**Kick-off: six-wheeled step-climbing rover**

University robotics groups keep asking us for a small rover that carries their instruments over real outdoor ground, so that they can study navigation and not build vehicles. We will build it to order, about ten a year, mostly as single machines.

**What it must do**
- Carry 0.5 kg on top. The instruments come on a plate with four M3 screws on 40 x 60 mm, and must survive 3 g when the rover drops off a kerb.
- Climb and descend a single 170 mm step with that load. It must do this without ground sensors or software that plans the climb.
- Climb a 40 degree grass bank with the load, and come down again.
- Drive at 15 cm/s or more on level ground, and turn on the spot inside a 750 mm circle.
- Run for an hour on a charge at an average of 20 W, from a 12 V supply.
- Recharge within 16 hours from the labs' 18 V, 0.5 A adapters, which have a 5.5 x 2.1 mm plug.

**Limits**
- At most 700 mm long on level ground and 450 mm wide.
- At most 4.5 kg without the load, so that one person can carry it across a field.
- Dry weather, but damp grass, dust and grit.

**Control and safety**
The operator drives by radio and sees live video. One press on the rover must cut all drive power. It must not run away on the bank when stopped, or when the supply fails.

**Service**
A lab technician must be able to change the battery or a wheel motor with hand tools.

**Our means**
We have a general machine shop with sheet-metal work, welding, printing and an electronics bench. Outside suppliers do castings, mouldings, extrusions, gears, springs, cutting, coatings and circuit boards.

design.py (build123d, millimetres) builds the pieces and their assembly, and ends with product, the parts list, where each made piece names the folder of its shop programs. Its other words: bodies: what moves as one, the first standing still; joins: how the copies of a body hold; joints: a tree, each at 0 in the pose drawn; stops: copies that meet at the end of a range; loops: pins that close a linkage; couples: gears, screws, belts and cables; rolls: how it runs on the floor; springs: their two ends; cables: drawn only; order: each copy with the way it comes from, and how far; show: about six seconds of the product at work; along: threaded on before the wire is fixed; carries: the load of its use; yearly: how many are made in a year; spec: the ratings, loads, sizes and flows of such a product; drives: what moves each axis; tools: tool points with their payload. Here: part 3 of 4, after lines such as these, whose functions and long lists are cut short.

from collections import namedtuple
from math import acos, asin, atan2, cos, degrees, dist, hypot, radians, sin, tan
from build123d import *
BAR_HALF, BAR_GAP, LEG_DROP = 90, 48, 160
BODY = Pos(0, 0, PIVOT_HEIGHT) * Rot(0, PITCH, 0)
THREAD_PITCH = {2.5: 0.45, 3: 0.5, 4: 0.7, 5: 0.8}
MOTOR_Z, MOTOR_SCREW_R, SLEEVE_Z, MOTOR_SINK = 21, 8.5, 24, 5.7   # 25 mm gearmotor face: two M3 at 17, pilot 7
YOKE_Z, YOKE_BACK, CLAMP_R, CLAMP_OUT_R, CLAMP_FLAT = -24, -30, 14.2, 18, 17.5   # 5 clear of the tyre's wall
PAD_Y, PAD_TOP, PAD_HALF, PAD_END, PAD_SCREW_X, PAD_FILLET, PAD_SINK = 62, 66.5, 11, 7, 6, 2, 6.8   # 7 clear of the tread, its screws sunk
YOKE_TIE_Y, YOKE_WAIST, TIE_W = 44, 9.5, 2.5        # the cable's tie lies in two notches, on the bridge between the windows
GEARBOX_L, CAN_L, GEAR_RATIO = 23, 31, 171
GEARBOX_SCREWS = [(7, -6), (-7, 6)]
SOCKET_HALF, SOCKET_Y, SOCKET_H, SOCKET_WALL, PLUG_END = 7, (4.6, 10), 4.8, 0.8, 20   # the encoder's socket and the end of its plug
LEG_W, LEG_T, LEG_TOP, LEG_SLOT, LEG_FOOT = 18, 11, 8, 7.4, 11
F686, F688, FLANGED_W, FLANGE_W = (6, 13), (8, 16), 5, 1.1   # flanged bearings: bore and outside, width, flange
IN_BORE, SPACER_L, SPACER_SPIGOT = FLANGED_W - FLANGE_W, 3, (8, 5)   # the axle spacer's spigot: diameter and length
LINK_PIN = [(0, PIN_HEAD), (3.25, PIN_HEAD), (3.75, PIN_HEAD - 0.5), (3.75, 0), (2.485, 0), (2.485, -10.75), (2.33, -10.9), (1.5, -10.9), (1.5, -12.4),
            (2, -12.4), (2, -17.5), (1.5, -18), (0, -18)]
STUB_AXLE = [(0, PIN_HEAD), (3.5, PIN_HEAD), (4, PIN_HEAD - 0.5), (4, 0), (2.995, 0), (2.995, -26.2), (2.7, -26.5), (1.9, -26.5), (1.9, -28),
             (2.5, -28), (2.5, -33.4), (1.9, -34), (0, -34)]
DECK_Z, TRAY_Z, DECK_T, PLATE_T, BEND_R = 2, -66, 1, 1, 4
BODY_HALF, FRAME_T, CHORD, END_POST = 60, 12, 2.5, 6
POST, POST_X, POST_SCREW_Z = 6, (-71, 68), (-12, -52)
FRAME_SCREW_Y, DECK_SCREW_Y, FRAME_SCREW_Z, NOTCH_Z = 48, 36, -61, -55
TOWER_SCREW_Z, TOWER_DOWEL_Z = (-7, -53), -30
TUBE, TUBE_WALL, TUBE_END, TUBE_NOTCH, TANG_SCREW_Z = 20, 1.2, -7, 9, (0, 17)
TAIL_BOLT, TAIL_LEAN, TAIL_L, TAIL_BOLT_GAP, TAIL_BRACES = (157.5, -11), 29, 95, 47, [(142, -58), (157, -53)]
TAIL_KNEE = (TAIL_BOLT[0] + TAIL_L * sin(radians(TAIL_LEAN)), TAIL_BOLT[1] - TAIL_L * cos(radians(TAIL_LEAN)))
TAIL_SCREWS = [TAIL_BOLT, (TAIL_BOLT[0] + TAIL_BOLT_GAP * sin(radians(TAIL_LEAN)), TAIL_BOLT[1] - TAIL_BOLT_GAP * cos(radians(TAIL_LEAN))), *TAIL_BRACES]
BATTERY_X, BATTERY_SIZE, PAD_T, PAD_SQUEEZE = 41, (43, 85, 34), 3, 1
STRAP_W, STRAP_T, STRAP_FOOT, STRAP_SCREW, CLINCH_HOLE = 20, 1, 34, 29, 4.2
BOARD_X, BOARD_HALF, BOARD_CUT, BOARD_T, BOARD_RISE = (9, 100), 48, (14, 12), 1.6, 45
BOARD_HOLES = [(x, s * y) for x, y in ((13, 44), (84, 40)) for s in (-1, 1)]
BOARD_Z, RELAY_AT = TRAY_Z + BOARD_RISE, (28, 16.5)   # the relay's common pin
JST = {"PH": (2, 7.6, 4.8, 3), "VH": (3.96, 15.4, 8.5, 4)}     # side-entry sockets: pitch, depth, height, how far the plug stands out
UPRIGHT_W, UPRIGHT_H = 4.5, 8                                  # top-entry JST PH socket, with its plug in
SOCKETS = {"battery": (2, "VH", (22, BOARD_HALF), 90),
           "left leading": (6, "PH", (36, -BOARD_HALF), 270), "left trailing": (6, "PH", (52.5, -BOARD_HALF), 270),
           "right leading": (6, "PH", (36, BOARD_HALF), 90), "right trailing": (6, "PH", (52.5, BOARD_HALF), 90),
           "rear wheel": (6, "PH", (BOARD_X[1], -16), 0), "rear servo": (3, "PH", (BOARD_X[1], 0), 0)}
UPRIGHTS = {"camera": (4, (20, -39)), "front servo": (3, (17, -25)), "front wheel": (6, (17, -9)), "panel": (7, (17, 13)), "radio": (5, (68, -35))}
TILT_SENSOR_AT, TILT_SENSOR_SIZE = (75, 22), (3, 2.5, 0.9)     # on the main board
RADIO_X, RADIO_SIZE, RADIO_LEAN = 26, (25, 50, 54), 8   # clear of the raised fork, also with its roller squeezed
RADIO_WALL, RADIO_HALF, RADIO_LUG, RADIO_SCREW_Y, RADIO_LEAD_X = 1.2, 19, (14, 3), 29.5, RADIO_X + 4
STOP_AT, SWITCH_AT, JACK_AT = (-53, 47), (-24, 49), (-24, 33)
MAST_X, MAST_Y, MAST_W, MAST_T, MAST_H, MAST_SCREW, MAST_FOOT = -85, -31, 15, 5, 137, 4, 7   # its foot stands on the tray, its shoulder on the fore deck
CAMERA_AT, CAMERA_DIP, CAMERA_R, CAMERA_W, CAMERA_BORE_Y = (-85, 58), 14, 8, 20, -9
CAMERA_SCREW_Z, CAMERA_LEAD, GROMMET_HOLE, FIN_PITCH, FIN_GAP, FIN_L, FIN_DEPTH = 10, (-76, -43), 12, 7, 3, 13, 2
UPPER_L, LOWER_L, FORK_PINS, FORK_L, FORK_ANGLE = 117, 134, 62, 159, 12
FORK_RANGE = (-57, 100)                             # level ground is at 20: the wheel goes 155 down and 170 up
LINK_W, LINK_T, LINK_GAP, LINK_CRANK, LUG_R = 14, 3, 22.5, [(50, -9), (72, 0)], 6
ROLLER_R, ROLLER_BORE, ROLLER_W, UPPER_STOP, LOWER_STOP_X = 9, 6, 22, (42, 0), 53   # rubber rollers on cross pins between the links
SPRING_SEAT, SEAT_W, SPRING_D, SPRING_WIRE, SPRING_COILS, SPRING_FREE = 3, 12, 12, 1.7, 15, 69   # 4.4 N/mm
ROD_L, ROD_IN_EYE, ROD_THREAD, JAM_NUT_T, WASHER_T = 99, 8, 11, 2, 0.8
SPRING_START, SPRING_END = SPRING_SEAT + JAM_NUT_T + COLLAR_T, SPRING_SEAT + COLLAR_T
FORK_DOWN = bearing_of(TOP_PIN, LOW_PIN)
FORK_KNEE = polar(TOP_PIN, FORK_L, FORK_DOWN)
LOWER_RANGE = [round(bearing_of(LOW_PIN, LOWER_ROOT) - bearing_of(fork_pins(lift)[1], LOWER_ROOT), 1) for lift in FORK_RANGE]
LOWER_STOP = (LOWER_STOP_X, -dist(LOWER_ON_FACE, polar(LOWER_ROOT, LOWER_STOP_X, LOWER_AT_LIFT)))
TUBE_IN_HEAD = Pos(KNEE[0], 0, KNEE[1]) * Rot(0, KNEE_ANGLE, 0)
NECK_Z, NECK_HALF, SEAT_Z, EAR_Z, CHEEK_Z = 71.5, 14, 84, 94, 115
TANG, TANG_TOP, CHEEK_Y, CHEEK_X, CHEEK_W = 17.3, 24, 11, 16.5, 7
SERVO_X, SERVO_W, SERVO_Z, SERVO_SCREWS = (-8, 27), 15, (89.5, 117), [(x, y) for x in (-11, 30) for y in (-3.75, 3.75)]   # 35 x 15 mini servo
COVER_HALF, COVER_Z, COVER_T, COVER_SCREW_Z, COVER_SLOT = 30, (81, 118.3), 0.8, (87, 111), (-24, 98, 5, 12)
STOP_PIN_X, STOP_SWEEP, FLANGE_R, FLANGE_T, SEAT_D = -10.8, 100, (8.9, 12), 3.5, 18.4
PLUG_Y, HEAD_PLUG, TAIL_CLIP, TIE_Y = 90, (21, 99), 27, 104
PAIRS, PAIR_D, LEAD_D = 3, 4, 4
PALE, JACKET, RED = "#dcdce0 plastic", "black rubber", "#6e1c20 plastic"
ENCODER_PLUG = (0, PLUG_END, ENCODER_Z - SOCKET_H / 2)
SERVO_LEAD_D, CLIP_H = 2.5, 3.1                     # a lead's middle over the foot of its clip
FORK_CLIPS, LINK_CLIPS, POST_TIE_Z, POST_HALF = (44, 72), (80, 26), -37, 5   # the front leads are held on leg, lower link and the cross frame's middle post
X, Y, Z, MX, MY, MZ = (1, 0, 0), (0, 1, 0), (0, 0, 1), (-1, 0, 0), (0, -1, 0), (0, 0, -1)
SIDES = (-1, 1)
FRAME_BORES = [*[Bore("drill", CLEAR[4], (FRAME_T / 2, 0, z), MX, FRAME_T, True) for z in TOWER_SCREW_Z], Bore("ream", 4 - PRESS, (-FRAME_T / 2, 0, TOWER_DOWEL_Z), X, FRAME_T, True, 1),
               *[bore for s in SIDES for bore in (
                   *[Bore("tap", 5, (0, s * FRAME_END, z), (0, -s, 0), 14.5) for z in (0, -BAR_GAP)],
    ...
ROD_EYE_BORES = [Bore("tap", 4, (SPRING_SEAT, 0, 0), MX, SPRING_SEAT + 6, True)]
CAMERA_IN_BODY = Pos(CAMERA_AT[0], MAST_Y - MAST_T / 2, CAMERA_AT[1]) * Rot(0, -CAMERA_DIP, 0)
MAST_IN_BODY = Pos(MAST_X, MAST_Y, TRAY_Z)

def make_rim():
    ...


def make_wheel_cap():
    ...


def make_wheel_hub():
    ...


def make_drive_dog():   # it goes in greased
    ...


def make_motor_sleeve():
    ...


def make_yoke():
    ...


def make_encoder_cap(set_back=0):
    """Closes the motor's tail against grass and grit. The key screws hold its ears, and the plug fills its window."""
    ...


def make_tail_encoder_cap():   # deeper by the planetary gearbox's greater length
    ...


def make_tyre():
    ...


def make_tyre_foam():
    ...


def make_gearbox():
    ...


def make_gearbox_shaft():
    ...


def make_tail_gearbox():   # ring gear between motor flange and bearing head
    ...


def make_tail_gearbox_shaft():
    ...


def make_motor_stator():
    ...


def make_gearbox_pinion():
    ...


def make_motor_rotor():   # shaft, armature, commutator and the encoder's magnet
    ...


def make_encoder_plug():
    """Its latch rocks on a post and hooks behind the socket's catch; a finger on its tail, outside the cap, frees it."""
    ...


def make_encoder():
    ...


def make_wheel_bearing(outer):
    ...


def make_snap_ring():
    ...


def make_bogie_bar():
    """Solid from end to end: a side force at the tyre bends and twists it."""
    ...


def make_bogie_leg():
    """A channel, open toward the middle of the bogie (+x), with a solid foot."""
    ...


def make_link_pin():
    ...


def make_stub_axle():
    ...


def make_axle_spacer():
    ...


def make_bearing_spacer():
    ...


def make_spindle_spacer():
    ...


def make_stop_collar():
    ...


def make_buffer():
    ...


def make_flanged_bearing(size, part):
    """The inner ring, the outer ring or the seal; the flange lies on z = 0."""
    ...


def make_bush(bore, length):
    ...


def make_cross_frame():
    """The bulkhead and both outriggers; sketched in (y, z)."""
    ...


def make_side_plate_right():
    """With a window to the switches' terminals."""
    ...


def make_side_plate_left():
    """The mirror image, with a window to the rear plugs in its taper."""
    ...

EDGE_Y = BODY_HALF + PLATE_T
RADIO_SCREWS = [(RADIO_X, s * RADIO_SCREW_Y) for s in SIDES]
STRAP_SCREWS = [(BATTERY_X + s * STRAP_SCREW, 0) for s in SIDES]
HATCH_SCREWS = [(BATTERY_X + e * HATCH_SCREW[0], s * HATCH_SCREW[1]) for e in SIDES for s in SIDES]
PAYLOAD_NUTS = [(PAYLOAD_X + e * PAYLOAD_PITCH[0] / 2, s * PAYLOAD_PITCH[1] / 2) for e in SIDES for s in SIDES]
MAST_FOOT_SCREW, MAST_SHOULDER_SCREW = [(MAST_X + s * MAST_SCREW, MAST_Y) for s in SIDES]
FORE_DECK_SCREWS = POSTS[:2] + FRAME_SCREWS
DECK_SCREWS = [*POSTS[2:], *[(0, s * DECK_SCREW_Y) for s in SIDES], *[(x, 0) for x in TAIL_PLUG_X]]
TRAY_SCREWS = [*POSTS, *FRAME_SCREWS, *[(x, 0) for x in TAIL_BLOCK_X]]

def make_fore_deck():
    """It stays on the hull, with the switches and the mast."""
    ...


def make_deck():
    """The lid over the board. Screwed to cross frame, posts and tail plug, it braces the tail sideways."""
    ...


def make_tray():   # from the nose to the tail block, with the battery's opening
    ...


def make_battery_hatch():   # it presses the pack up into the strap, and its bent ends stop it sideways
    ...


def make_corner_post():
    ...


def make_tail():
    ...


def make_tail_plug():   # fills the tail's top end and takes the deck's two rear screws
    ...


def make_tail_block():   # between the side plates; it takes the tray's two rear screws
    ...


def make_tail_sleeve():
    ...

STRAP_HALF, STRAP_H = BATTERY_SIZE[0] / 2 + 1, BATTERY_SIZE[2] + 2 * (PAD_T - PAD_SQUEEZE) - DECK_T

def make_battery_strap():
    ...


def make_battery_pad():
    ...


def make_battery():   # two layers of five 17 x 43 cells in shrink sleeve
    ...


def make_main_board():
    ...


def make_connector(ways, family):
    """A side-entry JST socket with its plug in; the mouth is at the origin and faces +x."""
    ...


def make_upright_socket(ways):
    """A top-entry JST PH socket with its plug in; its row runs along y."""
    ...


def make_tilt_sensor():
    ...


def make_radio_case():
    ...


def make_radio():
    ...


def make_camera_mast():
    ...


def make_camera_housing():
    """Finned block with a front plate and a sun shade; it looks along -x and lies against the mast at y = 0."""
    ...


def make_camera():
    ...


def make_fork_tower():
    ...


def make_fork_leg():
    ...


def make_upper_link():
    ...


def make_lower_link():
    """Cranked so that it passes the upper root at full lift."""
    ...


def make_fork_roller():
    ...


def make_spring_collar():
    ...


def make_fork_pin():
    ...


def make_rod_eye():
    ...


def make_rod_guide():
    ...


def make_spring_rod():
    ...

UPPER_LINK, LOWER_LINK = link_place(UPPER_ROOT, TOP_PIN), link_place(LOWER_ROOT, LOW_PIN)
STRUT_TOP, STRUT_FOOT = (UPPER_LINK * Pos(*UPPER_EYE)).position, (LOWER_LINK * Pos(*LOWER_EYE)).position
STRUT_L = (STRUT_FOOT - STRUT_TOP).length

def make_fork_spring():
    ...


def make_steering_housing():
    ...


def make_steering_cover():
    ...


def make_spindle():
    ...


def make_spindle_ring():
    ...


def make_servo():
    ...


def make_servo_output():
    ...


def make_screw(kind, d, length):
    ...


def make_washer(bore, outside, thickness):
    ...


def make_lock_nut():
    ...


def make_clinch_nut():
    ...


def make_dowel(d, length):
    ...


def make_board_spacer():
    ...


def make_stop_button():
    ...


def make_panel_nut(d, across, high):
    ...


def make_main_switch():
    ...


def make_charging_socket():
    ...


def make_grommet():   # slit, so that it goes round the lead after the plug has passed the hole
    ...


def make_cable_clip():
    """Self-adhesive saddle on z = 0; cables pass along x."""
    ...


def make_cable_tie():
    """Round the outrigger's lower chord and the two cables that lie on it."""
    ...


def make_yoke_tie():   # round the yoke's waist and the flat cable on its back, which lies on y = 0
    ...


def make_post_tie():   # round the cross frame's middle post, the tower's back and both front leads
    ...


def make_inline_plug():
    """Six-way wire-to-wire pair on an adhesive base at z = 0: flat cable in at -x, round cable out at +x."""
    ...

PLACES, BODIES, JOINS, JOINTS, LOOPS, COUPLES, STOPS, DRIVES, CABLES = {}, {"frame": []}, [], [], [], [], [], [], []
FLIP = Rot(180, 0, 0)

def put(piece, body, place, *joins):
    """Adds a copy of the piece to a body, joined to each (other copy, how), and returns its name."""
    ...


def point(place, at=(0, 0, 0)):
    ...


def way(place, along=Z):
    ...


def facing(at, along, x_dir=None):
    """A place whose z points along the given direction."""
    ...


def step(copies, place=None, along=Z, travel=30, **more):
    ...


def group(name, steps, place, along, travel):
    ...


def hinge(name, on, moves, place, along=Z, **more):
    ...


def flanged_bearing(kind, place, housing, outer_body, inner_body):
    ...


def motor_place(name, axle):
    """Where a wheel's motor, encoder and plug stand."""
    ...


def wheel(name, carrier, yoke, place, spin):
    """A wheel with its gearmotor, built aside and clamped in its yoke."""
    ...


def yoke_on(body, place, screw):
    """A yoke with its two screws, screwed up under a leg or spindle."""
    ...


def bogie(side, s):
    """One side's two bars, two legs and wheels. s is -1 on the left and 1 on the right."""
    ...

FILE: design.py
def steering_head(name, body, tube, spin):
    """Housing, spindle, servo, cover, yoke and wheel, plugged into the tube whose knee is at the given place."""
    head, steered = tube * TUBE_IN_HEAD.inverse(), name + " yoke"
    housing = put("Steering housing", body, head)
    steps = [step(housing), step(put("Steering stop pin", body, head * Pos(STOP_PIN_X, 0, NECK_Z - 4), (housing, "press")), head, MZ, 10)]
    steps += [flanged_bearing("Steering", head * Pos(0, 0, NECK_Z) * FLIP, housing, body, steered), step(put("Spindle spacer", steered, head * Pos(0, 0, NECK_Z + IN_BORE)), head, Z, 45),
              flanged_bearing("Steering", head * Pos(0, 0, SEAT_Z), housing, body, steered)]
    spindle, servo, output = put("Spindle", steered, head), put("Servo", body, head), put("Servo output", steered, head)
    # The servo centres itself on the spline, in its wide holes, before its screws are drawn tight.
    steps += [step(spindle, head, MZ, 25), step(put("Spindle ring", steered, head, (spindle, "snap")), head, Z, 35), step([servo, output], head, Z, 35),
              step([put("Servo screw", body, head * Pos(x, y, EAR_Z + 2)) for x, y in SERVO_SCREWS], head, Z, 30)]
    cover = put("Steering cover", body, head)
    steps.append(step(cover, head, Z, 40))
    for s in SIDES:
        steps.append(step([put("Cover screw", body, head * facing((e * CHEEK_X, s * (CHEEK_Y + COVER_T), z), (0, s, 0))) for e in SIDES for z in COVER_SCREW_Z], head, (0, s, 0), 10))
    steps.append(step(put("Inline plug", body, head * facing((HEAD_PLUG[0], -CHEEK_Y - COVER_T, HEAD_PLUG[1]), MY, X), (cover, "glue")), head, MY, 10))
    axle = head * facing((0, 0, 0), Y, MX)
    yoke, fitting = yoke_on(steered, axle, "Spindle screw")
    steps = group(name + " head", steps + fitting, tube, MZ, 40)
    for s in SIDES:
        steps.append(step([put("Black screw" if z else "Bright screw", body, tube * facing((0, s * TUBE / 2, z), (0, s, 0))) for z in TANG_SCREW_Z], tube, (0, s, 0), 10))
    hinge(name + " steering", body, steered, head * Pos(0, 0, NECK_Z + 4), range=[-90, 90])
    DRIVES.append({"joint": name + " steering", "by": [servo, output], "rated": 0.5, "peak": 1.15, "speed": 300})      # peak: the servo's stall torque
    head_cables(name, body, steered, head, axle)
    return steps + wheel(name, steered, yoke, axle, spin)


FORK_TUBE = BODY * Pos(FORK_KNEE[0], 0, FORK_KNEE[1]) * Rot(0, -90 - FORK_DOWN, 0)
TAIL_TUBE = BODY * Pos(TAIL_KNEE[0], 0, TAIL_KNEE[1]) * Rot(0, -TAIL_LEAN, 0) * Rot(0, 0, 180)


def link_clip(x):
    """The foot of a clip on the left lower link's outer face, in line with the link's middle."""
    slope = LINK_CRANK[0][1] / LINK_CRANK[0][0] * (x < LINK_CRANK[0][0])
    return BODY * LOWER_LINK * facing((x, slope * x, -LINK_GAP / 2 - LINK_T), MZ, (1, slope, 0))


def fork():
    upper, lower = BODY * UPPER_LINK, BODY * LOWER_LINK
    tower, leg = put("Fork tower", "frame", BODY), put("Fork leg", "fork leg", FORK_TUBE)

    def bushes(holder, body, places):
        return [step([put("Fork bush", body, p * face, (holder, "press")) for p in places], places[0] * face, Z, 8) for face in (Pos(0, 0, TUBE / 2), Pos(0, 0, -TUBE / 2) * FLIP)]

    steps = [step(put("Leg dowel", "frame", BODY * facing((4 - FRAME_T / 2, 0, TOWER_DOWEL_Z), MX), ("Cross frame-1", "press")), BODY, MX, 12)]
    steps += group("tower", [step(tower), *bushes(tower, "frame", [upper, lower])], BODY, MX, 20)
    steps.append(step([put("Tower screw", "frame", BODY * facing((FRAME_T / 2, 0, z), X)) for z in TOWER_SCREW_Z], BODY, X, 20))
    # The pins of each pair of links: at the root, at the leg, and under the roller.
    ends = {"upper links": (upper, upper * Pos(UPPER_L, 0), upper * Pos(*UPPER_STOP)), "lower links": (lower, lower * Pos(LOWER_L, 0), lower * Pos(*LOWER_STOP))}
    pins = {body: [put("Fork pin", body, p) for p in pair] for body, pair in ends.items()}
    rollers = [put("Fork roller", body, pair[2]) for body, pair in ends.items()]
    links = {s: [put(piece, body, ends[body][0] * Pos(0, 0, s * (LINK_GAP + LINK_T) / 2 - LINK_T / 2)) for piece, body in (("Upper link", "upper links"), ("Lower link", "lower links"))] for s in SIDES}

    def fasten(s):
        faces = [(body, p * (Pos(0, 0, 0) if s > 0 else FLIP) * Pos(0, 0, LINK_GAP / 2 + LINK_T)) for body, pair in ends.items() for p in pair]
        return [step([put("Link washer", body, p) for body, p in faces], upper, (0, 0, s), 8), step([put("Black screw", body, p * Pos(0, 0, 0.5)) for body, p in faces], upper, (0, 0, s), 10)]

    strut = BODY * Plane(STRUT_TOP, x_dir=STRUT_FOOT - STRUT_TOP, z_dir=Y).location
    along = strut * facing((0, 0, 0), X)
    eye, rod = put("Rod eye", "spring rod", strut), put("Spring rod", "spring rod", along * Pos(0, 0, SPRING_SEAT - ROD_IN_EYE))
    nut = put("Jam nut", "spring rod", along * Pos(0, 0, SPRING_SEAT))
    collars = [put("Spring collar", "spring rod", along * Pos(0, 0, SPRING_SEAT + JAM_NUT_T)), put("Spring collar", "rod guide", along * Pos(0, 0, STRUT_L - SPRING_SEAT) * FLIP)]
    spring, guide = put("Fork spring", "spring rod", along * Pos(0, 0, SPRING_START)), put("Rod guide", "rod guide", strut * Pos(STRUT_L, 0, 0) * Rot(0, 0, 180))
    clips = [put("Cable clip", "fork leg", FORK_TUBE * facing((0, -TUBE / 2, z), MY, Z), (leg, "glue")) for z in FORK_CLIPS]
    steps += [step([pair[0] for pair in pins.values()], upper, Z, 30), step(links[1], upper, Z, 10)]
    steps += group("fork leg", [step(leg), *bushes(leg, "fork leg", [pair[1] for pair in ends.values()]), step([pair[1] for pair in pins.values()], upper, Z, 30), step(clips, upper, MZ, 10)], upper, MZ, 40)
    strut_steps = [step(rod), step(nut, along, MZ, 14), step(eye, along, MZ, 14), step(collars[0], along, Z, ROD_L), step(spring, along, Z, ROD_L), step(collars[1], along, Z, 45), step(guide, along, Z, 40)]
    steps += [step([pair[2] for pair in pins.values()], upper, MZ, 40), *fasten(1), step(rollers, upper, MZ, 40), *group("strut", strut_steps, upper, MZ, 40)]
    steps += [step(links[-1], upper, MZ, 10), *fasten(-1)]
    steps.append(step([put("Cable clip", "lower links", link_clip(x), (links[-1][1], "glue")) for x in LINK_CLIPS], upper, MZ, 10))
    hinge("fork", "frame", "upper links", upper, range=list(FORK_RANGE), holds_by="load")
    hinge("fork lower", "frame", "lower links", lower, range=LOWER_RANGE)
    hinge("fork top pin", "upper links", "fork leg", ends["upper links"][1])
    hinge("strut eye", "upper links", "spring rod", strut)
    JOINTS.append({"name": "strut", "type": "slide", "on": "spring rod", "moves": "rod guide", "at": point(along, (0, 0, STRUT_L)), "axis": way(along), "range": [-24, 10]})
    LOOPS.append({"between": ["lower links", "fork leg"], "at": point(ends["lower links"][1]), "axis": way(lower)})
    LOOPS.append({"between": ["lower links", "rod guide"], "at": point(along, (0, 0, STRUT_L)), "axis": way(lower)})
    STOPS.extend({"joint": "fork", "at": angle, "between": [roller, tower]} for angle, roller in zip(FORK_RANGE, rollers))
    springs = [{"copy": spring, "from": ["spring rod", point(along, (0, 0, SPRING_START))], "to": ["rod guide", point(along, (0, 0, STRUT_L - SPRING_END))]}]
    return steps, springs


def screws_at(places, z, along, piece="Bright screw"):
    return step([put(piece, "frame", BODY * facing((x, y, z), along)) for x, y in places], BODY, along, 10)


def hull():
    """Side plates, tail and posts round the cross frame."""
    steps, tail = [], put("Tail", "frame", TAIL_TUBE)
    sleeve = put("Tail sleeve", "frame", BODY * facing((TAIL_SCREWS[1][0], 0, TAIL_SCREWS[1][1]), Y))
    clip = put("Cable clip", "frame", TAIL_TUBE * facing((0, -TUBE / 2, TAIL_CLIP), MY, X), (tail, "glue"))
    for s, piece in ((1, "Side plate right"), (-1, "Side plate left")):
        screw = lambda x, z, y=EDGE_Y, name="Bright screw": put(name, "frame", BODY * facing((x, s * y, z), (0, s, 0)))
        plate = [step(put(piece, "frame", BODY)), step([put("Corner post", "frame", BODY * Pos(x, s * (BODY_HALF - POST / 2), 0)) for x in POST_X], BODY, (0, -s, 0), 10),
                 step([screw(x, z, name="Black screw") for x in POST_X for z in POST_SCREW_Z], BODY, (0, s, 0), 10)]
        steps += group(piece.lower(), plate, BODY, MZ, 80) + [step(screw(0, FRAME_SCREW_Z, name="Black screw"), BODY, (0, s, 0), 10)]
        if s > 0:
            steps += group("tail", [step(tail), step(sleeve, BODY, Y, 25), step(put("Tail plug", "frame", BODY), TAIL_TUBE, Z, 25), step(clip, BODY, Y, 10)], BODY, MY, 30)
            steps.append(step(put("Tail block", "frame", BODY), BODY, MY, 25))
        steps.append(step([screw(*at, TUBE / 2 + PLATE_T, "Tail screw" if at == TAIL_BOLT else "Bright screw") for at in TAIL_SCREWS], BODY, (0, s, 0), 12))
    ties = [put("Cable tie", "frame", BODY * facing((0, s * TIE_Y, -BAR_GAP - 4), Y, MX), ("Cross frame-1", "tie")) for s in SIDES]
    ties.append(put("Post tie", "frame", BODY * Pos(0, 0, POST_TIE_Z), ("Cross frame-1", "tie")))
    return steps + [step(ties, in_place="tied")]


def socket_place(name):
    (x, y), angle = SOCKETS[name][2:] if name in SOCKETS else (UPRIGHTS[name][1], 0)
    return BODY * Pos(x, y, BOARD_Z + BOARD_T) * Rot(0, 0, angle)


def socket_piece(name):
    return {6: "Wheel socket", 3: "Signal socket", 2: "Power socket"}[SOCKETS[name][0]] if name in SOCKETS else name.capitalize() + " socket"

def tray():
    """The tray comes up from below with the battery's strap and the board on it, and stays."""
    seat, under = BODY * Pos(BATTERY_X, 0, TRAY_Z), TRAY_Z - DECK_T
    strap = put("Battery strap", "frame", seat)
    nuts = [put("Clinch nut", "frame", seat * Pos(s * STRAP_SCREW, 0, STRAP_T), (strap, "press")) for s in SIDES]
    pad = put("Battery pad", "frame", seat * Pos(0, 0, STRAP_H - PAD_T), (strap, "glue"))
    plate, board = put("Tray", "frame", BODY * Pos(0, 0, under)), put("Main board", "frame", BODY * Pos(0, 0, BOARD_Z))
    sockets = [put(socket_piece(name), "frame", socket_place(name), (board, "solder")) for name in (*SOCKETS, *UPRIGHTS)]
    sockets.append(put("Tilt sensor", "frame", BODY * Pos(*TILT_SENSOR_AT, BOARD_Z + BOARD_T), (board, "solder")))
    steps = [step(plate), step([put("Clinch nut", "frame", BODY * Pos(x, y, TRAY_Z), (plate, "press")) for x, y in HATCH_SCREWS], BODY, Z, 8),
             *group("strap", [step(strap), step(nuts, BODY, Z, 8), step(pad, BODY, MZ, 40)], BODY, Z, 45), screws_at(STRAP_SCREWS, under, MZ, "Black screw"),
             step([put("Board spacer", "frame", BODY * Pos(x, y, TRAY_Z)) for x, y in BOARD_HOLES], BODY, Z, 10), screws_at(BOARD_HOLES, under, MZ, "Black screw"),
             *group("board", [step(board), step(sockets, BODY, Z, 10)], BODY, Z, 20), screws_at(BOARD_HOLES, BOARD_Z + BOARD_T, Z, "Black screw")]
    return [*group("tray", steps, BODY, MZ, 70), screws_at(TRAY_SCREWS, under, MZ, "Black screw")]


def battery():
    """The pack rides up on its hatch, and is plugged in through the right side's window. The hatch's four screws go in dry."""
    seat = BODY * Pos(BATTERY_X, 0, TRAY_Z - DECK_T)
    hatch = put("Battery hatch", "frame", seat)
    steps = [step(hatch), step(put("Battery pad", "frame", seat, (hatch, "glue")), BODY, Z, 20), step(put("Battery", "frame", seat * Pos(0, 0, PAD_T - PAD_SQUEEZE)), BODY, Z, 20)]
    return [*group("battery", steps, BODY, MZ, 45), screws_at(HATCH_SCREWS, TRAY_Z - DECK_T - STRAP_T, MZ, "Black screw")]


def fore_deck():
    """Switches, mast and camera are fitted and wired on the bench; their two plugs go back through the cross frame's bays."""
    top, camera = DECK_Z + DECK_T, BODY * CAMERA_IN_BODY
    plate = put("Fore deck", "frame", BODY * Pos(0, 0, DECK_Z))
    head = [step(put("Camera housing", "frame", camera)), step(put("Camera", "frame", camera * facing((0, CAMERA_BORE_Y, 0), MX)), camera, X, 60),
            step(put("Set screw", "frame", camera * facing((-19, CAMERA_BORE_Y, -CAMERA_R + 0.03 - 4), MZ)), camera, MZ, 10), step(put("Camera mast", "frame", BODY * MAST_IN_BODY), BODY, Y, 10),
            step([put("Camera screw", "frame", camera * facing((0, MAST_T, s * CAMERA_SCREW_Z), Y)) for s in SIDES], BODY, Y, 14)]
    steps = [step(plate), step(put("Grommet", "frame", BODY * Pos(*CAMERA_LEAD, DECK_Z), (plate, "snap")), BODY, Z, 8),
             step([put("Stop button", "frame", BODY * Pos(*STOP_AT, top)), put("Charging socket", "frame", BODY * Pos(*JACK_AT, top))], BODY, Z, 35),
             step([put("Stop nut", "frame", BODY * Pos(*STOP_AT, DECK_Z - 3)), put("Socket nut", "frame", BODY * Pos(*JACK_AT, DECK_Z - 2))], BODY, MZ, 35),
             step(put("Main switch", "frame", BODY * Pos(*SWITCH_AT, DECK_Z)), BODY, MZ, 25), step(put("Switch nut", "frame", BODY * Pos(*SWITCH_AT, top)), BODY, Z, 20),
             *group("camera", head, BODY, Z, 80), screws_at([MAST_SHOULDER_SCREW], DECK_Z, MZ, "Black screw")]
    return [*group("fore deck", steps, BODY, Z, 80), screws_at(FORE_DECK_SCREWS, top, Z, "Black screw"), screws_at([MAST_FOOT_SCREW], TRAY_Z - DECK_T, MZ, "Black screw")]


RADIO_PLACE = BODY * Pos(RADIO_X, 0, DECK_Z + DECK_T)


def deck():
    """The deck goes on last but for the battery, when all other plugs are in. The radio's lead is long enough to plug with the deck held beside the hull."""
    top = DECK_Z + DECK_T
    plate, case = put("Deck", "frame", BODY * Pos(0, 0, DECK_Z)), put("Radio case", "frame", RADIO_PLACE)
    leaning = RADIO_PLACE * Rot(0, -RADIO_LEAN, 0)
    steps = [step(plate), step([put("Clinch nut", "frame", BODY * Pos(x, y, DECK_Z) * FLIP, (plate, "press")) for x, y in RADIO_SCREWS + PAYLOAD_NUTS], BODY, MZ, 8),
             *group("radio", [step(case), step(put("Radio", "frame", leaning), leaning, MZ, 60)], BODY, Z, 20), screws_at(RADIO_SCREWS, top + RADIO_LUG[1], Z)]
    return [*group("deck", steps, BODY, Z, 30), screws_at(DECK_SCREWS, top, Z, "Black screw")]


# ================================================================ wiring
def via(body, place, at, along):
    return [body, point(place, at), way(place, Vector(along).normalized())]


def at_socket(name, across=0):
    """Where a lead enters its plug on the main board."""
    if name in UPRIGHTS:
        return via("frame", socket_place(name), (0, across, UPRIGHT_H), MZ)
    _, _, high, out = JST[SOCKETS[name][1]]
    return via("frame", socket_place(name), (out, across, high / 2), MX)


def from_nose(name, across=0):
    """A lead's way through the cross frame's bay and down into its upright plug."""
    x, y = UPRIGHTS[name][1]
    return [via("frame", BODY, (-3, y + across, -11), (1, 0, 0.8)), via("frame", BODY, (x - 7, y + across, -3), X), at_socket(name, across)]


def cable(d, finish, *through):
    CABLES.append({"d": d, "finish": finish, "through": list(through)})


def flat_cable(*stations):
    """Three sheathed pairs side by side; a station is (body, place, point, direction, the way across)."""
    for k in range(PAIRS):
        cable(PAIR_D, PALE, *[via(body, place, Vector(at) + Vector(across) * (k - (PAIRS - 1) / 2) * PAIR_D, along) for body, place, at, along, across in stations])


def s_bend(start, end):
    """Five points with their directions, on two equal arcs from one run along y to the next; start and end are (y, z)."""
    turn = 2 * atan2(end[1] - start[1], end[0] - start[0])
    r = (end[0] - start[0]) / 2 / sin(turn)
    arc = [(Vector(0, r * sin(a), r - r * cos(a)), Vector(0, cos(a), sin(a))) for a in (0, turn / 2, turn)]
    return [(Vector(0, *start) + at, along) for at, along in arc] + [(Vector(0, *end) - at, along) for at, along in arc[1::-1]]


def up_the_yoke(name):
    """A flat cable's way from its plug through the yoke's tie, which takes every pull and twist off the plug"""
    on_yoke = YOKE_BACK - PAIR_D / 2
    return [*s_bend((PLUG_END, motor_place(name, Pos(*ENCODER_PLUG)).position.Z), (YOKE_TIE_Y - TIE_W / 2, on_yoke)), ((0, YOKE_TIE_Y + TIE_W / 2, on_yoke), Y)]


def bogie_cables(name, body, s, e, top, axle):
    bow = Vector(-8 if name == "right trailing" else 0, 0, 0)
    mouth = -LEG_T / 2 - 2.75
    over_yoke = [(at + bow * aside, along + bow * slope) for (at, along), aside, slope in
                 zip(s_bend((PAD_Y - 2, YOKE_BACK - 5), (PLUG_Y - 6, mouth)), (0.5, 1, 0.9, 0.3, 0), (0.06, 0.02, -0.04, -0.05, 0))]
    flat_cable(*[(body, axle, at, along, X) for at, along in up_the_yoke(name) + over_yoke])
    inward, chord = (0, -s, 0), -BAR_GAP - 4 + CHORD + LEAD_D / 2 + 0.1
    x = SOCKETS[name][2][0]
    cable(LEAD_D, JACKET, via(body, axle, (0, PLUG_Y + 6, mouth), Y), via(body, top, (-e * 8, -s * 24, PLUG_Y + 19 - LEG_DROP), (-e, -s, 0)),
          via("frame", BODY, (e * 17, s * (TIE_Y + 15), chord), (-e, 0, 0)), via("frame", BODY, (e * 2.05, s * (TIE_Y + 2), chord), inward), via("frame", BODY, (e * 2.05, s * (TIE_Y - 2), chord), inward),
          via("frame", BODY, (x / 2 + 2, s * 90, -35), (1, -s * 0.8, 0.7)), at_socket(name))


def head_cables(name, body, steered, head, axle):
    (u, v), y = HEAD_PLUG, -CHEEK_Y - COVER_T - 2.75
    # The steering's twist goes into a loop above the yoke's tie, with slack for both locks.
    flat_cable(*[(steered, axle, at, along, MX) for at, along in up_the_yoke(name)], (steered, head, (0, -35, 54.5), (-0.1, -0.6, 0.8), X),
               (body, head, (-7, -60, 82), (0.1, 0, 1), (0.9, 0.4, -0.1)), (body, head, (-4, -45, 104), (0, 1, 0.2), (0.8, 0.1, -0.6)), (body, head, (u - 6, y, v), X, MZ))
    wheel_lead = [via(body, head, (u + 6, y, v), X)]
    servo_lead = [via(body, head, (SERVO_X[1], -3, 110), X), via(body, head, (44, -11, 106) if name == "front" else (44, -13, 108), (1, -0.3, -0.1))]
    through_clip = -TUBE / 2 - CLIP_H
    if name == "front":
        lower, beside_link = BODY * LOWER_LINK, -LINK_GAP / 2 - LINK_T - CLIP_H
        for lead, k, socket, on_post in ((wheel_lead, 1, "front wheel", (-1.5, -7)), (servo_lead, -1, "front servo", (-5, -6.25))):
            lead += [via(body, FORK_TUBE, (1.9 * k, through_clip, z), Z) for z in (FORK_CLIPS[0] - 4, FORK_CLIPS[1] + 4)]
            lead += [via(body, FORK_TUBE, (1.9 * k - 1, -19, FORK_L - FORK_PINS - 6), (0.3, -0.7, 1)), via("lower links", lower, (LOWER_L - 18, 12 - 1.9 * k, -24), (-1, 0.1, 0))]
            lead += [via("lower links", link_clip(LINK_CLIPS[0]), (x, 1.9 * k, CLIP_H), MX) for x in (4, -4)]
            lead += [via("lower links", lower, (LOWER_STOP_X, -6 - 1.9 * k, beside_link - 1.5), MX)]
            lead += [via("lower links", link_clip(LINK_CLIPS[1]), (x, 1.9 * k, CLIP_H), MX) for x in (4, -4)]
            # They pass the link's root near its axis, inside the fork's slot, so the fork only flexes them
            lead += [via("frame", BODY, (-22, -18, -56 - 2 * k), (1, 0.3, 0.1))]
            lead += [via("frame", BODY, (*on_post, POST_TIE_Z + s * TIE_W / 2), Z) for s in SIDES]
            x, y = UPRIGHTS[socket][1]
            lead += [via("frame", BODY, (on_post[0], (on_post[1] + y) / 2, -15), (0, (y - on_post[1]) / 30, 1)), via("frame", BODY, (x - 9, y, -3.3), X), at_socket(socket)]
    else:
        behind_block = lambda y: [((170, y, -70), (-0.3, 0, 1)), ((162.5, y, -49), (-0.7, 0, 0.7))]
        wheel_lead += [via(body, TAIL_TUBE, (x, through_clip, TAIL_CLIP - 1.9), X) for x in (-4, 4)]
        wheel_lead += [via("frame", BODY, at, along) for at, along in (((176, 8, -84), (-0.8, -0.7, 0.3)), *behind_block(-3), ((138, -3, -44), (-1, -0.1, -0.2)), ((114, -20, -50), (-0.5, -1, 0)),
                                                                       ((126, -36, -48), (1, 0, 0.2)), ((150, -26, -30), (0.1, 0, 1)), ((132, -30, -13), (-1, 0.1, 0)))] + [at_socket("rear wheel")]
        servo_lead += [via(body, TAIL_TUBE, (x, through_clip, TAIL_CLIP + 1.9), X) for x in (-4, 4)]
        servo_lead += [via("frame", BODY, at, along) for at, along in (((178, 17, -88), (0, 0, -1)), ((177, 8, -108), (-0.8, -0.5, -0.4)), ((167, 3, -94), (0.1, 0, 1)), *behind_block(3),
                                                                       ((135, 2, -27), (-1, 0, 0.6)))] + [at_socket("rear servo")]
    cable(LEAD_D, JACKET if name == "front" else "#b9b9bd plastic", *wheel_lead)
    cable(SERVO_LEAD_D, JACKET if name == "front" else RED, *servo_lead)


def body_cables():
    top, (plug_x, _) = DECK_Z + DECK_T, SOCKETS["battery"][2]
    for k, colour in ((-1, "red plastic"), (1, JACKET)):
        # The pack's lead leaves its right end, above the hatch's stop, and loops through the window.
        cable(2.2, colour, via("frame", BODY, (BATTERY_X - 8 + 2 * k, BATTERY_SIZE[1] / 2, -44), Y), via("frame", BODY, (plug_x + 5 + 2 * k, 68, -30), (-0.3, 0, 1)), at_socket("battery", -2 * k))
        for at, low, pin, finish in ((STOP_AT, top - 28, 5, "red plastic"), (SWITCH_AT, DECK_Z - 15, 1, "red plastic"), (JACK_AT, top - 13, -5, colour)):
            cable(1.4, finish, via("frame", BODY, (at[0] + 2.5 * k, at[1], low), MZ), via("frame", BODY, (at[0] + 8 + 2 * k, at[1] - 9, low - 8), (0.8, -1, 0)), *from_nose("panel", pin + k))
    x, y = UPRIGHTS["radio"][1]
    cable(3, JACKET, via("frame", RADIO_PLACE * Rot(0, -RADIO_LEAN, 0), (4, 0, 16), MZ), via("frame", BODY, (RADIO_LEAD_X, 0, DECK_Z), (0.2, 0, -1)), via("frame", BODY, (42, 0, -9), X),
          via("frame", BODY, (85, 0, -6), X), via("frame", BODY, (98, -14, -5), MY), via("frame", BODY, (x + 9, y, -2.5), MX), at_socket("radio"))
    cable(3, PALE, via("frame", BODY * CAMERA_IN_BODY, (9, CAMERA_BORE_Y, 0), X), via("frame", BODY, (-64, -41, 50), (0, 0, -1)), via("frame", BODY, (-78, -42, 36), (-1, 0, -0.5)),
          via("frame", BODY, (-87, -42, 22), (0.1, 0, -1)), via("frame", BODY, (*CAMERA_LEAD, DECK_Z), (0.3, 0, -1)), via("frame", BODY, (-52, -40, -19), X), *from_nose("camera"))


ORDER = [step(put("Cross frame", "frame", BODY))]
FORK_STEPS, SPRINGS = fork()
ORDER += FORK_STEPS + hull() + tray() + fore_deck() + bogie("left", -1) + bogie("right", 1)
ORDER += steering_head("front", "fork leg", FORK_TUBE, 30) + steering_head("rear", "frame", TAIL_TUBE, 110) + deck() + battery()
body_cables()


def copies(piece, shape):
    return [place * shape for place in PLACES[piece]]


if __name__ == "__main__":
    assembly = Compound(children=[
        *copies("Cross frame", make_cross_frame()),  # Cross frame
        *copies("Side plate left", make_side_plate_left()),  # Side plate left
        *copies("Side plate right", make_side_plate_right()),  # Side plate right
        *copies("Deck", make_deck()),  # Deck
        *copies("Fore deck", make_fore_deck()),  # Fore deck
        *copies("Tray", make_tray()),  # Tray
        *copies("Corner post", make_corner_post()),  # Corner post
        *copies("Tail", make_tail()),  # Tail
        *copies("Tail sleeve", make_tail_sleeve()),  # Tail sleeve
        *copies("Tail plug", make_tail_plug()),  # Tail plug
        *copies("Tail block", make_tail_block()),  # Tail block
        *copies("Battery strap", make_battery_strap()),  # Battery strap
        *copies("Battery hatch", make_battery_hatch()),  # Battery hatch
        *copies("Battery pad", make_battery_pad()),  # Battery pad
        *copies("Main board", make_main_board()),  # Main board
        *copies("Radio case", make_radio_case()),  # Radio case
        *copies("Camera mast", make_camera_mast()),  # Camera mast
        *copies("Camera housing", make_camera_housing()),  # Camera housing
        *copies("Fork tower", make_fork_tower()),  # Fork tower
        *copies("Fork leg", make_fork_leg()),  # Fork leg
        *copies("Upper link", make_upper_link()),  # Upper link
        *copies("Lower link", make_lower_link()),  # Lower link
        *copies("Fork pin", make_fork_pin()),  # Fork pin
        *copies("Rod eye", make_rod_eye()),  # Rod eye
        *copies("Rod guide", make_rod_guide()),  # Rod guide
        *copies("Spring rod", make_spring_rod()),  # Spring rod
        *copies("Fork spring", make_fork_spring()),  # Fork spring
        *copies("Spring collar", make_spring_collar()),  # Spring collar
        *copies("Fork roller", make_fork_roller()),  # Fork roller
        *copies("Stop collar", make_stop_collar()),  # Stop collar
        *copies("Buffer", make_buffer()),  # Buffer
        *copies("Bogie bar", make_bogie_bar()),  # Bogie bar
        *copies("Bogie leg", make_bogie_leg()),  # Bogie leg
        *copies("Link pin", make_link_pin()),  # Link pin
        *copies("Stub axle", make_stub_axle()),  # Stub axle
        *copies("Axle spacer", make_axle_spacer()),  # Axle spacer
        *copies("Bearing spacer", make_bearing_spacer()),  # Bearing spacer
        *copies("Steering housing", make_steering_housing()),  # Steering housing
        *copies("Steering cover", make_steering_cover()),  # Steering cover
        *copies("Spindle", make_spindle()),  # Spindle
        *copies("Spindle spacer", make_spindle_spacer()),  # Spindle spacer
        *copies("Yoke", make_yoke()),  # Yoke
        *copies("Motor sleeve", make_motor_sleeve()),  # Motor sleeve
        *copies("Encoder cap", make_encoder_cap()),  # Encoder cap
        *copies("Tail encoder cap", make_tail_encoder_cap()),  # Tail encoder cap
        *copies("Drive dog", make_drive_dog()),  # Drive dog
        *copies("Wheel hub", make_wheel_hub()),  # Wheel hub
        *copies("Wheel cap", make_wheel_cap()),  # Wheel cap
        *copies("Rim", make_rim()),  # Rim
        *copies("Tyre", make_tyre()),  # Tyre
        *copies("Tyre foam", make_tyre_foam()),  # Tyre foam
        *copies("Gearbox", make_gearbox()),  # Gearbox
        *copies("Gearbox shaft", make_gearbox_shaft()),  # Gearbox shaft
        *copies("Gearbox pinion", make_gearbox_pinion()),  # Gearbox pinion
        *copies("Gearbox screw", make_screw("cap", 2, 20)),  # Gearbox screw
        *copies("Motor stator", make_motor_stator()),  # Motor stator
        *copies("Motor rotor", make_motor_rotor()),  # Motor rotor
        *copies("Encoder", make_encoder()),  # Encoder
        *copies("Tail gearbox", make_tail_gearbox()),  # Tail gearbox
        *copies("Tail gearbox shaft", make_tail_gearbox_shaft()),  # Tail gearbox shaft
        *copies("Tail gearbox pinion", make_gearbox_pinion()),  # Tail gearbox pinion
        *copies("Tail motor stator", make_motor_stator()),  # Tail motor stator
        *copies("Tail motor rotor", make_motor_rotor()),  # Tail motor rotor
        *copies("Tail encoder", make_encoder()),  # Tail encoder
        *copies("Encoder plug", make_encoder_plug()),  # Encoder plug
        *copies("Wheel bearing inner", make_wheel_bearing(False)),  # Wheel bearing inner
        *copies("Wheel bearing outer", make_wheel_bearing(True)),  # Wheel bearing outer
        *copies("Snap ring", make_snap_ring()),  # Snap ring
        *copies("Pivot bearing inner", make_flanged_bearing(F686, "inner")),  # Pivot bearing inner
        *copies("Pivot bearing outer", make_flanged_bearing(F686, "outer")),  # Pivot bearing outer
        *copies("Pivot bearing seal", make_flanged_bearing(F686, "seal")),  # Pivot bearing seal
        *copies("Steering bearing inner", make_flanged_bearing(F688, "inner")),  # Steering bearing inner
        *copies("Steering bearing outer", make_flanged_bearing(F688, "outer")),  # Steering bearing outer
        *copies("Steering bearing seal", make_flanged_bearing(F688, "seal")),  # Steering bearing seal
        *copies("Bar bush", make_bush(5, 3.5)),  # Bar bush
        *copies("Fork bush", make_bush(6, 4)),  # Fork bush
        *copies("Servo", make_servo()),  # Servo
        *copies("Servo output", make_servo_output()),  # Servo output
        *copies("Spindle ring", make_spindle_ring()),  # Spindle ring
        *copies("Battery", make_battery()),  # Battery
        *copies("Radio", make_radio()),  # Radio
        *copies("Camera", make_camera()),  # Camera
        *copies("Stop button", make_stop_button()),  # Stop button
        *copies("Stop nut", make_panel_nut(16, 19, 3)),  # Stop nut
        *copies("Main switch", make_main_switch()),  # Main switch
        *copies("Charging socket", make_charging_socket()),  # Charging socket
        *copies("Socket nut", make_panel_nut(8, 11, 2)),  # Socket nut
        *copies("Switch nut", make_panel_nut(6, 8, 1.6)),  # Switch nut
        *copies("Wheel socket", make_connector(6, "PH")),  # Wheel socket
        *copies("Signal socket", make_connector(3, "PH")),  # Signal socket
        *copies("Power socket", make_connector(2, "VH")),  # Power socket
        *copies("Camera socket", make_upright_socket(UPRIGHTS["camera"][0])),  # Camera socket
        *copies("Front servo socket", make_upright_socket(UPRIGHTS["front servo"][0])),  # Front servo socket
        *copies("Front wheel socket", make_upright_socket(UPRIGHTS["front wheel"][0])),  # Front wheel socket
        *copies("Panel socket", make_upright_socket(UPRIGHTS["panel"][0])),  # Panel socket
        *copies("Radio socket", make_upright_socket(UPRIGHTS["radio"][0])),  # Radio socket
        *copies("Tilt sensor", make_tilt_sensor()),  # Tilt sensor
        *copies("Inline plug", make_inline_plug()),  # Inline plug
        *copies("Grommet", make_grommet()),  # Grommet
        *copies("Cable clip", make_cable_clip()),  # Cable clip
        *copies("Cable tie", make_cable_tie()),  # Cable tie
        *copies("Yoke tie", make_yoke_tie()),  # Yoke tie
        *copies("Post tie", make_post_tie()),  # Post tie
        *copies("Board spacer", make_board_spacer()),  # Board spacer
        *copies("Bright screw", make_screw("button", 3, 6)),  # Bright screw
        *copies("Black screw", make_screw("button", 3, 6)),  # Black screw
        *copies("Cap screw", make_screw("button", 3, 5)),  # Cap screw
        *copies("Key screw", make_screw("button", 3, 6)),  # Key screw
        *copies("Tail screw", make_screw("button", 3, 8)),  # Tail screw
        *copies("Spindle screw", make_screw("countersunk", 3, 8)),  # Spindle screw
        *copies("Leg screw", make_screw("countersunk", 3, 10)),  # Leg screw
        *copies("Camera screw", make_screw("button", 2.5, 8)),  # Camera screw
        *copies("Cover screw", make_screw("button", 2.5, 4)),  # Cover screw
        *copies("Servo screw", make_screw("cap", 2.5, 6)),  # Servo screw
        *copies("Pinch screw", make_screw("cap", 3, 12)),  # Pinch screw
        *copies("Tower screw", make_screw("button", 4, 20)),  # Tower screw
        *copies("Motor screw", make_screw("small countersunk", 3, 8)),  # Motor screw
        *copies("Set screw", make_screw("set", 3, 4)),  # Set screw
        *copies("Jam nut", make_panel_nut(4, 7, JAM_NUT_T)),  # Jam nut
        *copies("Lock nut", make_lock_nut()),  # Lock nut
        *copies("Clinch nut", make_clinch_nut()),  # Clinch nut
        *copies("Pin washer", make_washer(4.3, 9, WASHER_T)),  # Pin washer
        *copies("Link washer", make_washer(3.2, 7, 0.5)),  # Link washer
        *copies("Leg dowel", make_dowel(4, 8)),  # Leg dowel
        *copies("Bogie stop pin", make_dowel(4, 26)),  # Bogie stop pin
        *copies("Steering stop pin", make_dowel(3, 8)),  # Steering stop pin
    ])

AL, HARD_AL, SHEET_AL, TUBE_AL, STAINLESS = "aluminium 6061-T6", "aluminium 7075-T6", "aluminium 5052-H32", "aluminium 6063-T6", "stainless steel 303"
BLACK, BRIGHT, STEEL, DARK_STEEL = "black anodised", "aluminium", "stainless steel", "blackened steel"
MOTOR, GEARBOX = "brushed DC motor 370, 12 V 2 W, 6000 rpm, with Hall encoder", "spur gearbox 25 mm, 171:1"
TAIL_MOTOR = "planetary gearmotor 25 mm, 216:1, steel gears for 1.2 N m and 1.9 briefly, with brushed DC motor 370, 12 V 5 W, 7800 rpm, 1.8 A stalled, and Hall encoder"
# The spline goes in up to half a tooth off centre. The controller trims that out with the servo's spare travel, and keeps it to 90 degrees each way.
SERVO, TYRE = "mini servo 35 x 15 mm, 6 V 1.5 A, 12 kg cm, metal gears, 270 degrees", "block-tread tyre 110 x 38 with foam insert"
WHEEL_BEARING, PIVOT_BEARING, STEERING_BEARING = "ball bearing 6706-2RS, 30 x 37 x 4", "flanged ball bearing F686-2RS, 6 x 13 x 5", "flanged ball bearing F688-2RS, 8 x 16 x 5"
WHEELS = ["left leading", "left trailing", "right leading", "right trailing", "front", "rear"]
STOP_BUTTON = "latching emergency stop button 16 mm, two break contacts in series, 24 V 3 A"


def made(name, material, finish, **more):
    return {name: {"folder": name.lower().replace(" ", "_"), "material": material, "finish": finish, **more}}


def thread(d, start, end, male=False, pitch=None):
    return {"male": male, "d": d, "pitch": pitch or THREAD_PITCH[d], "from": list(start), "to": list(end)}


def bought(name, what, finish, material, grams, **more):
    return {name: {"bought": what, "finish": finish, "material": material, "grams": grams, **more}}


def driving(distance, seconds, joints):
    return {"move": {"roll": distance, **joints}, "seconds": seconds}


def tapped(bores):
    return [thread(b.d, b.at, Vector(b.at) + Vector(b.along) * b.depth) for b in bores if b.kind == "tap"]


FACE_THREADS = [thread(3, (s * MOTOR_SCREW_R, 0, MOTOR_Z), (s * MOTOR_SCREW_R, 0, MOTOR_Z - 6)) for s in SIDES]
product = {
    "name": "Six-wheeled step-climbing rover",
    "yearly": 10,
    "pieces": {
        **made("Cross frame", AL, BLACK, threads=tapped(FRAME_BORES)), **made("Side plate left", AL, BLACK), **made("Side plate right", AL, BLACK),
        **made("Deck", AL, BLACK), **made("Fore deck", AL, BLACK), **made("Tray", AL, BLACK), **made("Corner post", AL, BLACK), **made("Tail", TUBE_AL, BLACK),
        **made("Tail sleeve", AL, BRIGHT), **made("Tail plug", AL, BLACK), **made("Tail block", AL, BLACK),
        **made("Battery strap", SHEET_AL, BLACK), **made("Battery hatch", SHEET_AL, BLACK), **made("Battery pad", "foam", "black foam"),
        **made("Main board", "FR4", "green plastic"), **made("Radio case", "PA12", "#e8e6e2 plastic"),
        **made("Camera mast", AL, BLACK), **made("Camera housing", AL, BRIGHT),
        **made("Fork tower", AL, BLACK), **made("Fork leg", TUBE_AL, BLACK), **made("Upper link", AL, BLACK), **made("Lower link", AL, BLACK),
        **made("Fork pin", HARD_AL, BLACK), **made("Rod eye", "acetal (POM)", "black plastic", threads=tapped(ROD_EYE_BORES)), **made("Rod guide", "acetal (POM)", "black plastic"),
        **made("Spring rod", STAINLESS, STEEL, threads=[thread(4, (0, 0, 0), (0, 0, ROD_THREAD), True)]), **made("Fork spring", "stainless steel 304", DARK_STEEL),
        **made("Spring collar", "acetal (POM)", "black plastic"), **made("Fork roller", "rubber NR", "black rubber"),
        **made("Stop collar", AL, BLACK), "Buffer": {"bought": "ORING 9x1.5", "material": "rubber EPDM"}, **made("Bogie bar", AL, BLACK), **made("Bogie leg", AL, BLACK),
        **made("Link pin", STAINLESS, STEEL, threads=[thread(4, (0, 0, LINK_PIN[9][1]), (0, 0, LINK_PIN[-1][1]), True)]),
        **made("Stub axle", "alloy steel 42CrMo4", "zinc steel", threads=[thread(5, (0, 0, STUB_AXLE[9][1]), (0, 0, STUB_AXLE[-1][1]), True)]),
        **made("Axle spacer", STAINLESS, STEEL), **made("Bearing spacer", AL, BRIGHT), **made("Spindle spacer", AL, BRIGHT),
        **made("Steering housing", AL, BLACK), **made("Steering cover", SHEET_AL, BLACK), **made("Spindle", HARD_AL, BLACK), **made("Yoke", AL, BLACK),
        **made("Motor sleeve", AL, BRIGHT), **made("Encoder cap", "PA12", "#9cc7aa plastic"), **made("Wheel hub", AL, BRIGHT), **made("Wheel cap", AL, BLACK), **made("Rim", AL, BLACK),
        **made("Tail encoder cap", "PA12", "#9cc7aa plastic"), **made("Drive dog", "alloy steel 42CrMo4", "zinc steel"),
        **bought("Tyre", TYRE, "black rubber", "rubber NR", 54), **bought("Tyre foam", TYRE, "grey foam", "foam", 3),
        **bought("Gearbox", GEARBOX, "steel", "steel", 29, threads=FACE_THREADS),
        **bought("Gearbox shaft", GEARBOX, "steel", "steel", 4), **bought("Gearbox pinion", GEARBOX, "brass", "brass", 0.3),
        **bought("Motor stator", MOTOR, "steel", "steel", 33, threads=[thread(2, (x, y, MOTOR_Z - GEARBOX_L), (x, y, MOTOR_Z - GEARBOX_L - 3), pitch=0.4) for x, y in GEARBOX_SCREWS]),
        **bought("Motor rotor", MOTOR, "copper", "steel", 17), **bought("Encoder", MOTOR, "#6fae84 plastic", "FR4", 3),
        **bought("Tail gearbox", TAIL_MOTOR, "steel", "steel", 40, threads=FACE_THREADS), **bought("Tail gearbox shaft", TAIL_MOTOR, "steel", "steel", 26),
        **bought("Tail gearbox pinion", TAIL_MOTOR, "steel", "steel", 0.3), **bought("Tail motor stator", TAIL_MOTOR, "steel", "steel", 33),
        **bought("Tail motor rotor", TAIL_MOTOR, "copper", "steel", 17), **bought("Tail encoder", TAIL_MOTOR, "#6fae84 plastic", "FR4", 3),
        **bought("Encoder plug", "keyed, latching 6-way plug on the flat cable, 2 A", "#6fae84 plastic", "PA6", 0.6),
        **bought("Wheel bearing inner", WHEEL_BEARING, "steel", "steel", 3), **bought("Wheel bearing outer", WHEEL_BEARING, "steel", "steel", 4),
        **bought("Snap ring", "snap ring SB 37 without lugs, 1.5 x 2.3, for a 37 mm bore", DARK_STEEL, "spring steel", 2.7, flexible=True),
        **bought("Pivot bearing inner", PIVOT_BEARING, "steel", "steel", 0.9), **bought("Pivot bearing outer", PIVOT_BEARING, "steel", "steel", 2),
        **bought("Pivot bearing seal", PIVOT_BEARING, "black rubber", "rubber NBR", 0.1),
        **bought("Steering bearing inner", STEERING_BEARING, "steel", "steel", 1.3), **bought("Steering bearing outer", STEERING_BEARING, "steel", "steel", 3),
        **bought("Steering bearing seal", STEERING_BEARING, "black rubber", "rubber NBR", 0.1),
        **bought("Bar bush", "flanged polymer bush 5 x 7 x 3.5", "dark grey plastic", "acetal (POM)", 0.2),
        **bought("Fork bush", "flanged polymer bush 6 x 8 x 4", "dark grey plastic", "acetal (POM)", 0.2),
        **bought("Servo", SERVO, "black plastic", "PA6-GF30", 37), **bought("Servo output", SERVO, "steel", "steel", 3),
        **bought("Spindle ring", "snap ring for an 8 mm shaft", DARK_STEEL, "spring steel", 0.1, flexible=True),
        **bought("Battery", "NiMH battery pack 12 V 2 Ah, ten 4/5 A cells, with thermal switch and resettable fuse", "#1c2038 plastic", "steel", 335),
        **bought("Radio", "2.4 GHz serial and video radio module 5 V 1 W", "green plastic", "FR4", 9),
        **bought("Camera", "bullet camera 16 mm, 5 V 0.5 W", "#23233a paint", "aluminium", 20),
        **bought("Stop button", STOP_BUTTON, "red plastic", "PA6", 16, threads=[thread(16, (0, 0, 0), (0, 0, -12), True, 1)]),
        **bought("Stop nut", "panel nut M16 x 1", "steel", "brass", 3, threads=[thread(16, (0, 0, 0), (0, 0, 3), pitch=1)]),
        **bought("Wheel socket", "JST PH 6-way socket with plug, 2 A", "white plastic", "PA6", 1), **bought("Signal socket", "JST PH 3-way socket with plug, 2 A", "white plastic", "PA6", 0.5),
        **bought("Power socket", "JST VH 2-way socket with plug, 10 A", "white plastic", "PA6", 1.5),
        **{socket_piece(name): {"bought": f"JST PH {ways}-way top-entry socket with plug, 2 A", "finish": "white plastic", "material": "PA6", "grams": round(0.16 * ways, 1)} for name, (ways, _) in UPRIGHTS.items()},
        **bought("Tilt sensor", "accelerometer and gyroscope chip 3 x 2.5 mm, 3.3 V, I2C", "black plastic", "FR4", 0.02),
        **bought("Inline plug", "6-way in-line connector pair, keyed, 2 A, on an adhesive base", "black plastic", "PA6", 1.2),
        **bought("Grommet", "slit rubber grommet for a 12 mm hole in 1 mm sheet, 6 mm bore", "black rubber", "rubber EPDM", 0.4),
        **bought("Cable clip", "self-adhesive cable clip 8 x 5", "black plastic", "PA6", 0.3),
        **bought("Cable tie", "cable tie 2.5 mm", "black plastic", "PA6", 0.2, flexible=True),
        **bought("Yoke tie", "cable tie 2.5 x 100 mm", PALE, "PA6", 0.2, flexible=True), **bought("Post tie", "cable tie 2.5 x 80 mm", "black plastic", "PA6", 0.2, flexible=True),
        **bought("Board spacer", "hexagon spacer M3 x 45", BRIGHT, "aluminium", 1.9, threads=[thread(3, (0, 0, 0), (0, 0, BOARD_RISE))]),
        **bought("Main switch", "miniature toggle switch, 28 V 4 A", "steel", "PA6", 6, threads=[thread(6, (0, 0, 0), (0, 0, 8), True, 0.75)]),

        **bought("Switch nut", "panel nut M6 x 0.75", "steel", "brass", 0.4, threads=[thread(6, (0, 0, 0), (0, 0, 1.6), pitch=0.75)]),
        **bought("Socket nut", "panel nut M8 x 1", "steel", "brass", 0.9, threads=[thread(8, (0, 0, 0), (0, 0, 2), pitch=1)]),
        "Charging socket": {"bought": "JACK 5.5x2.1"},
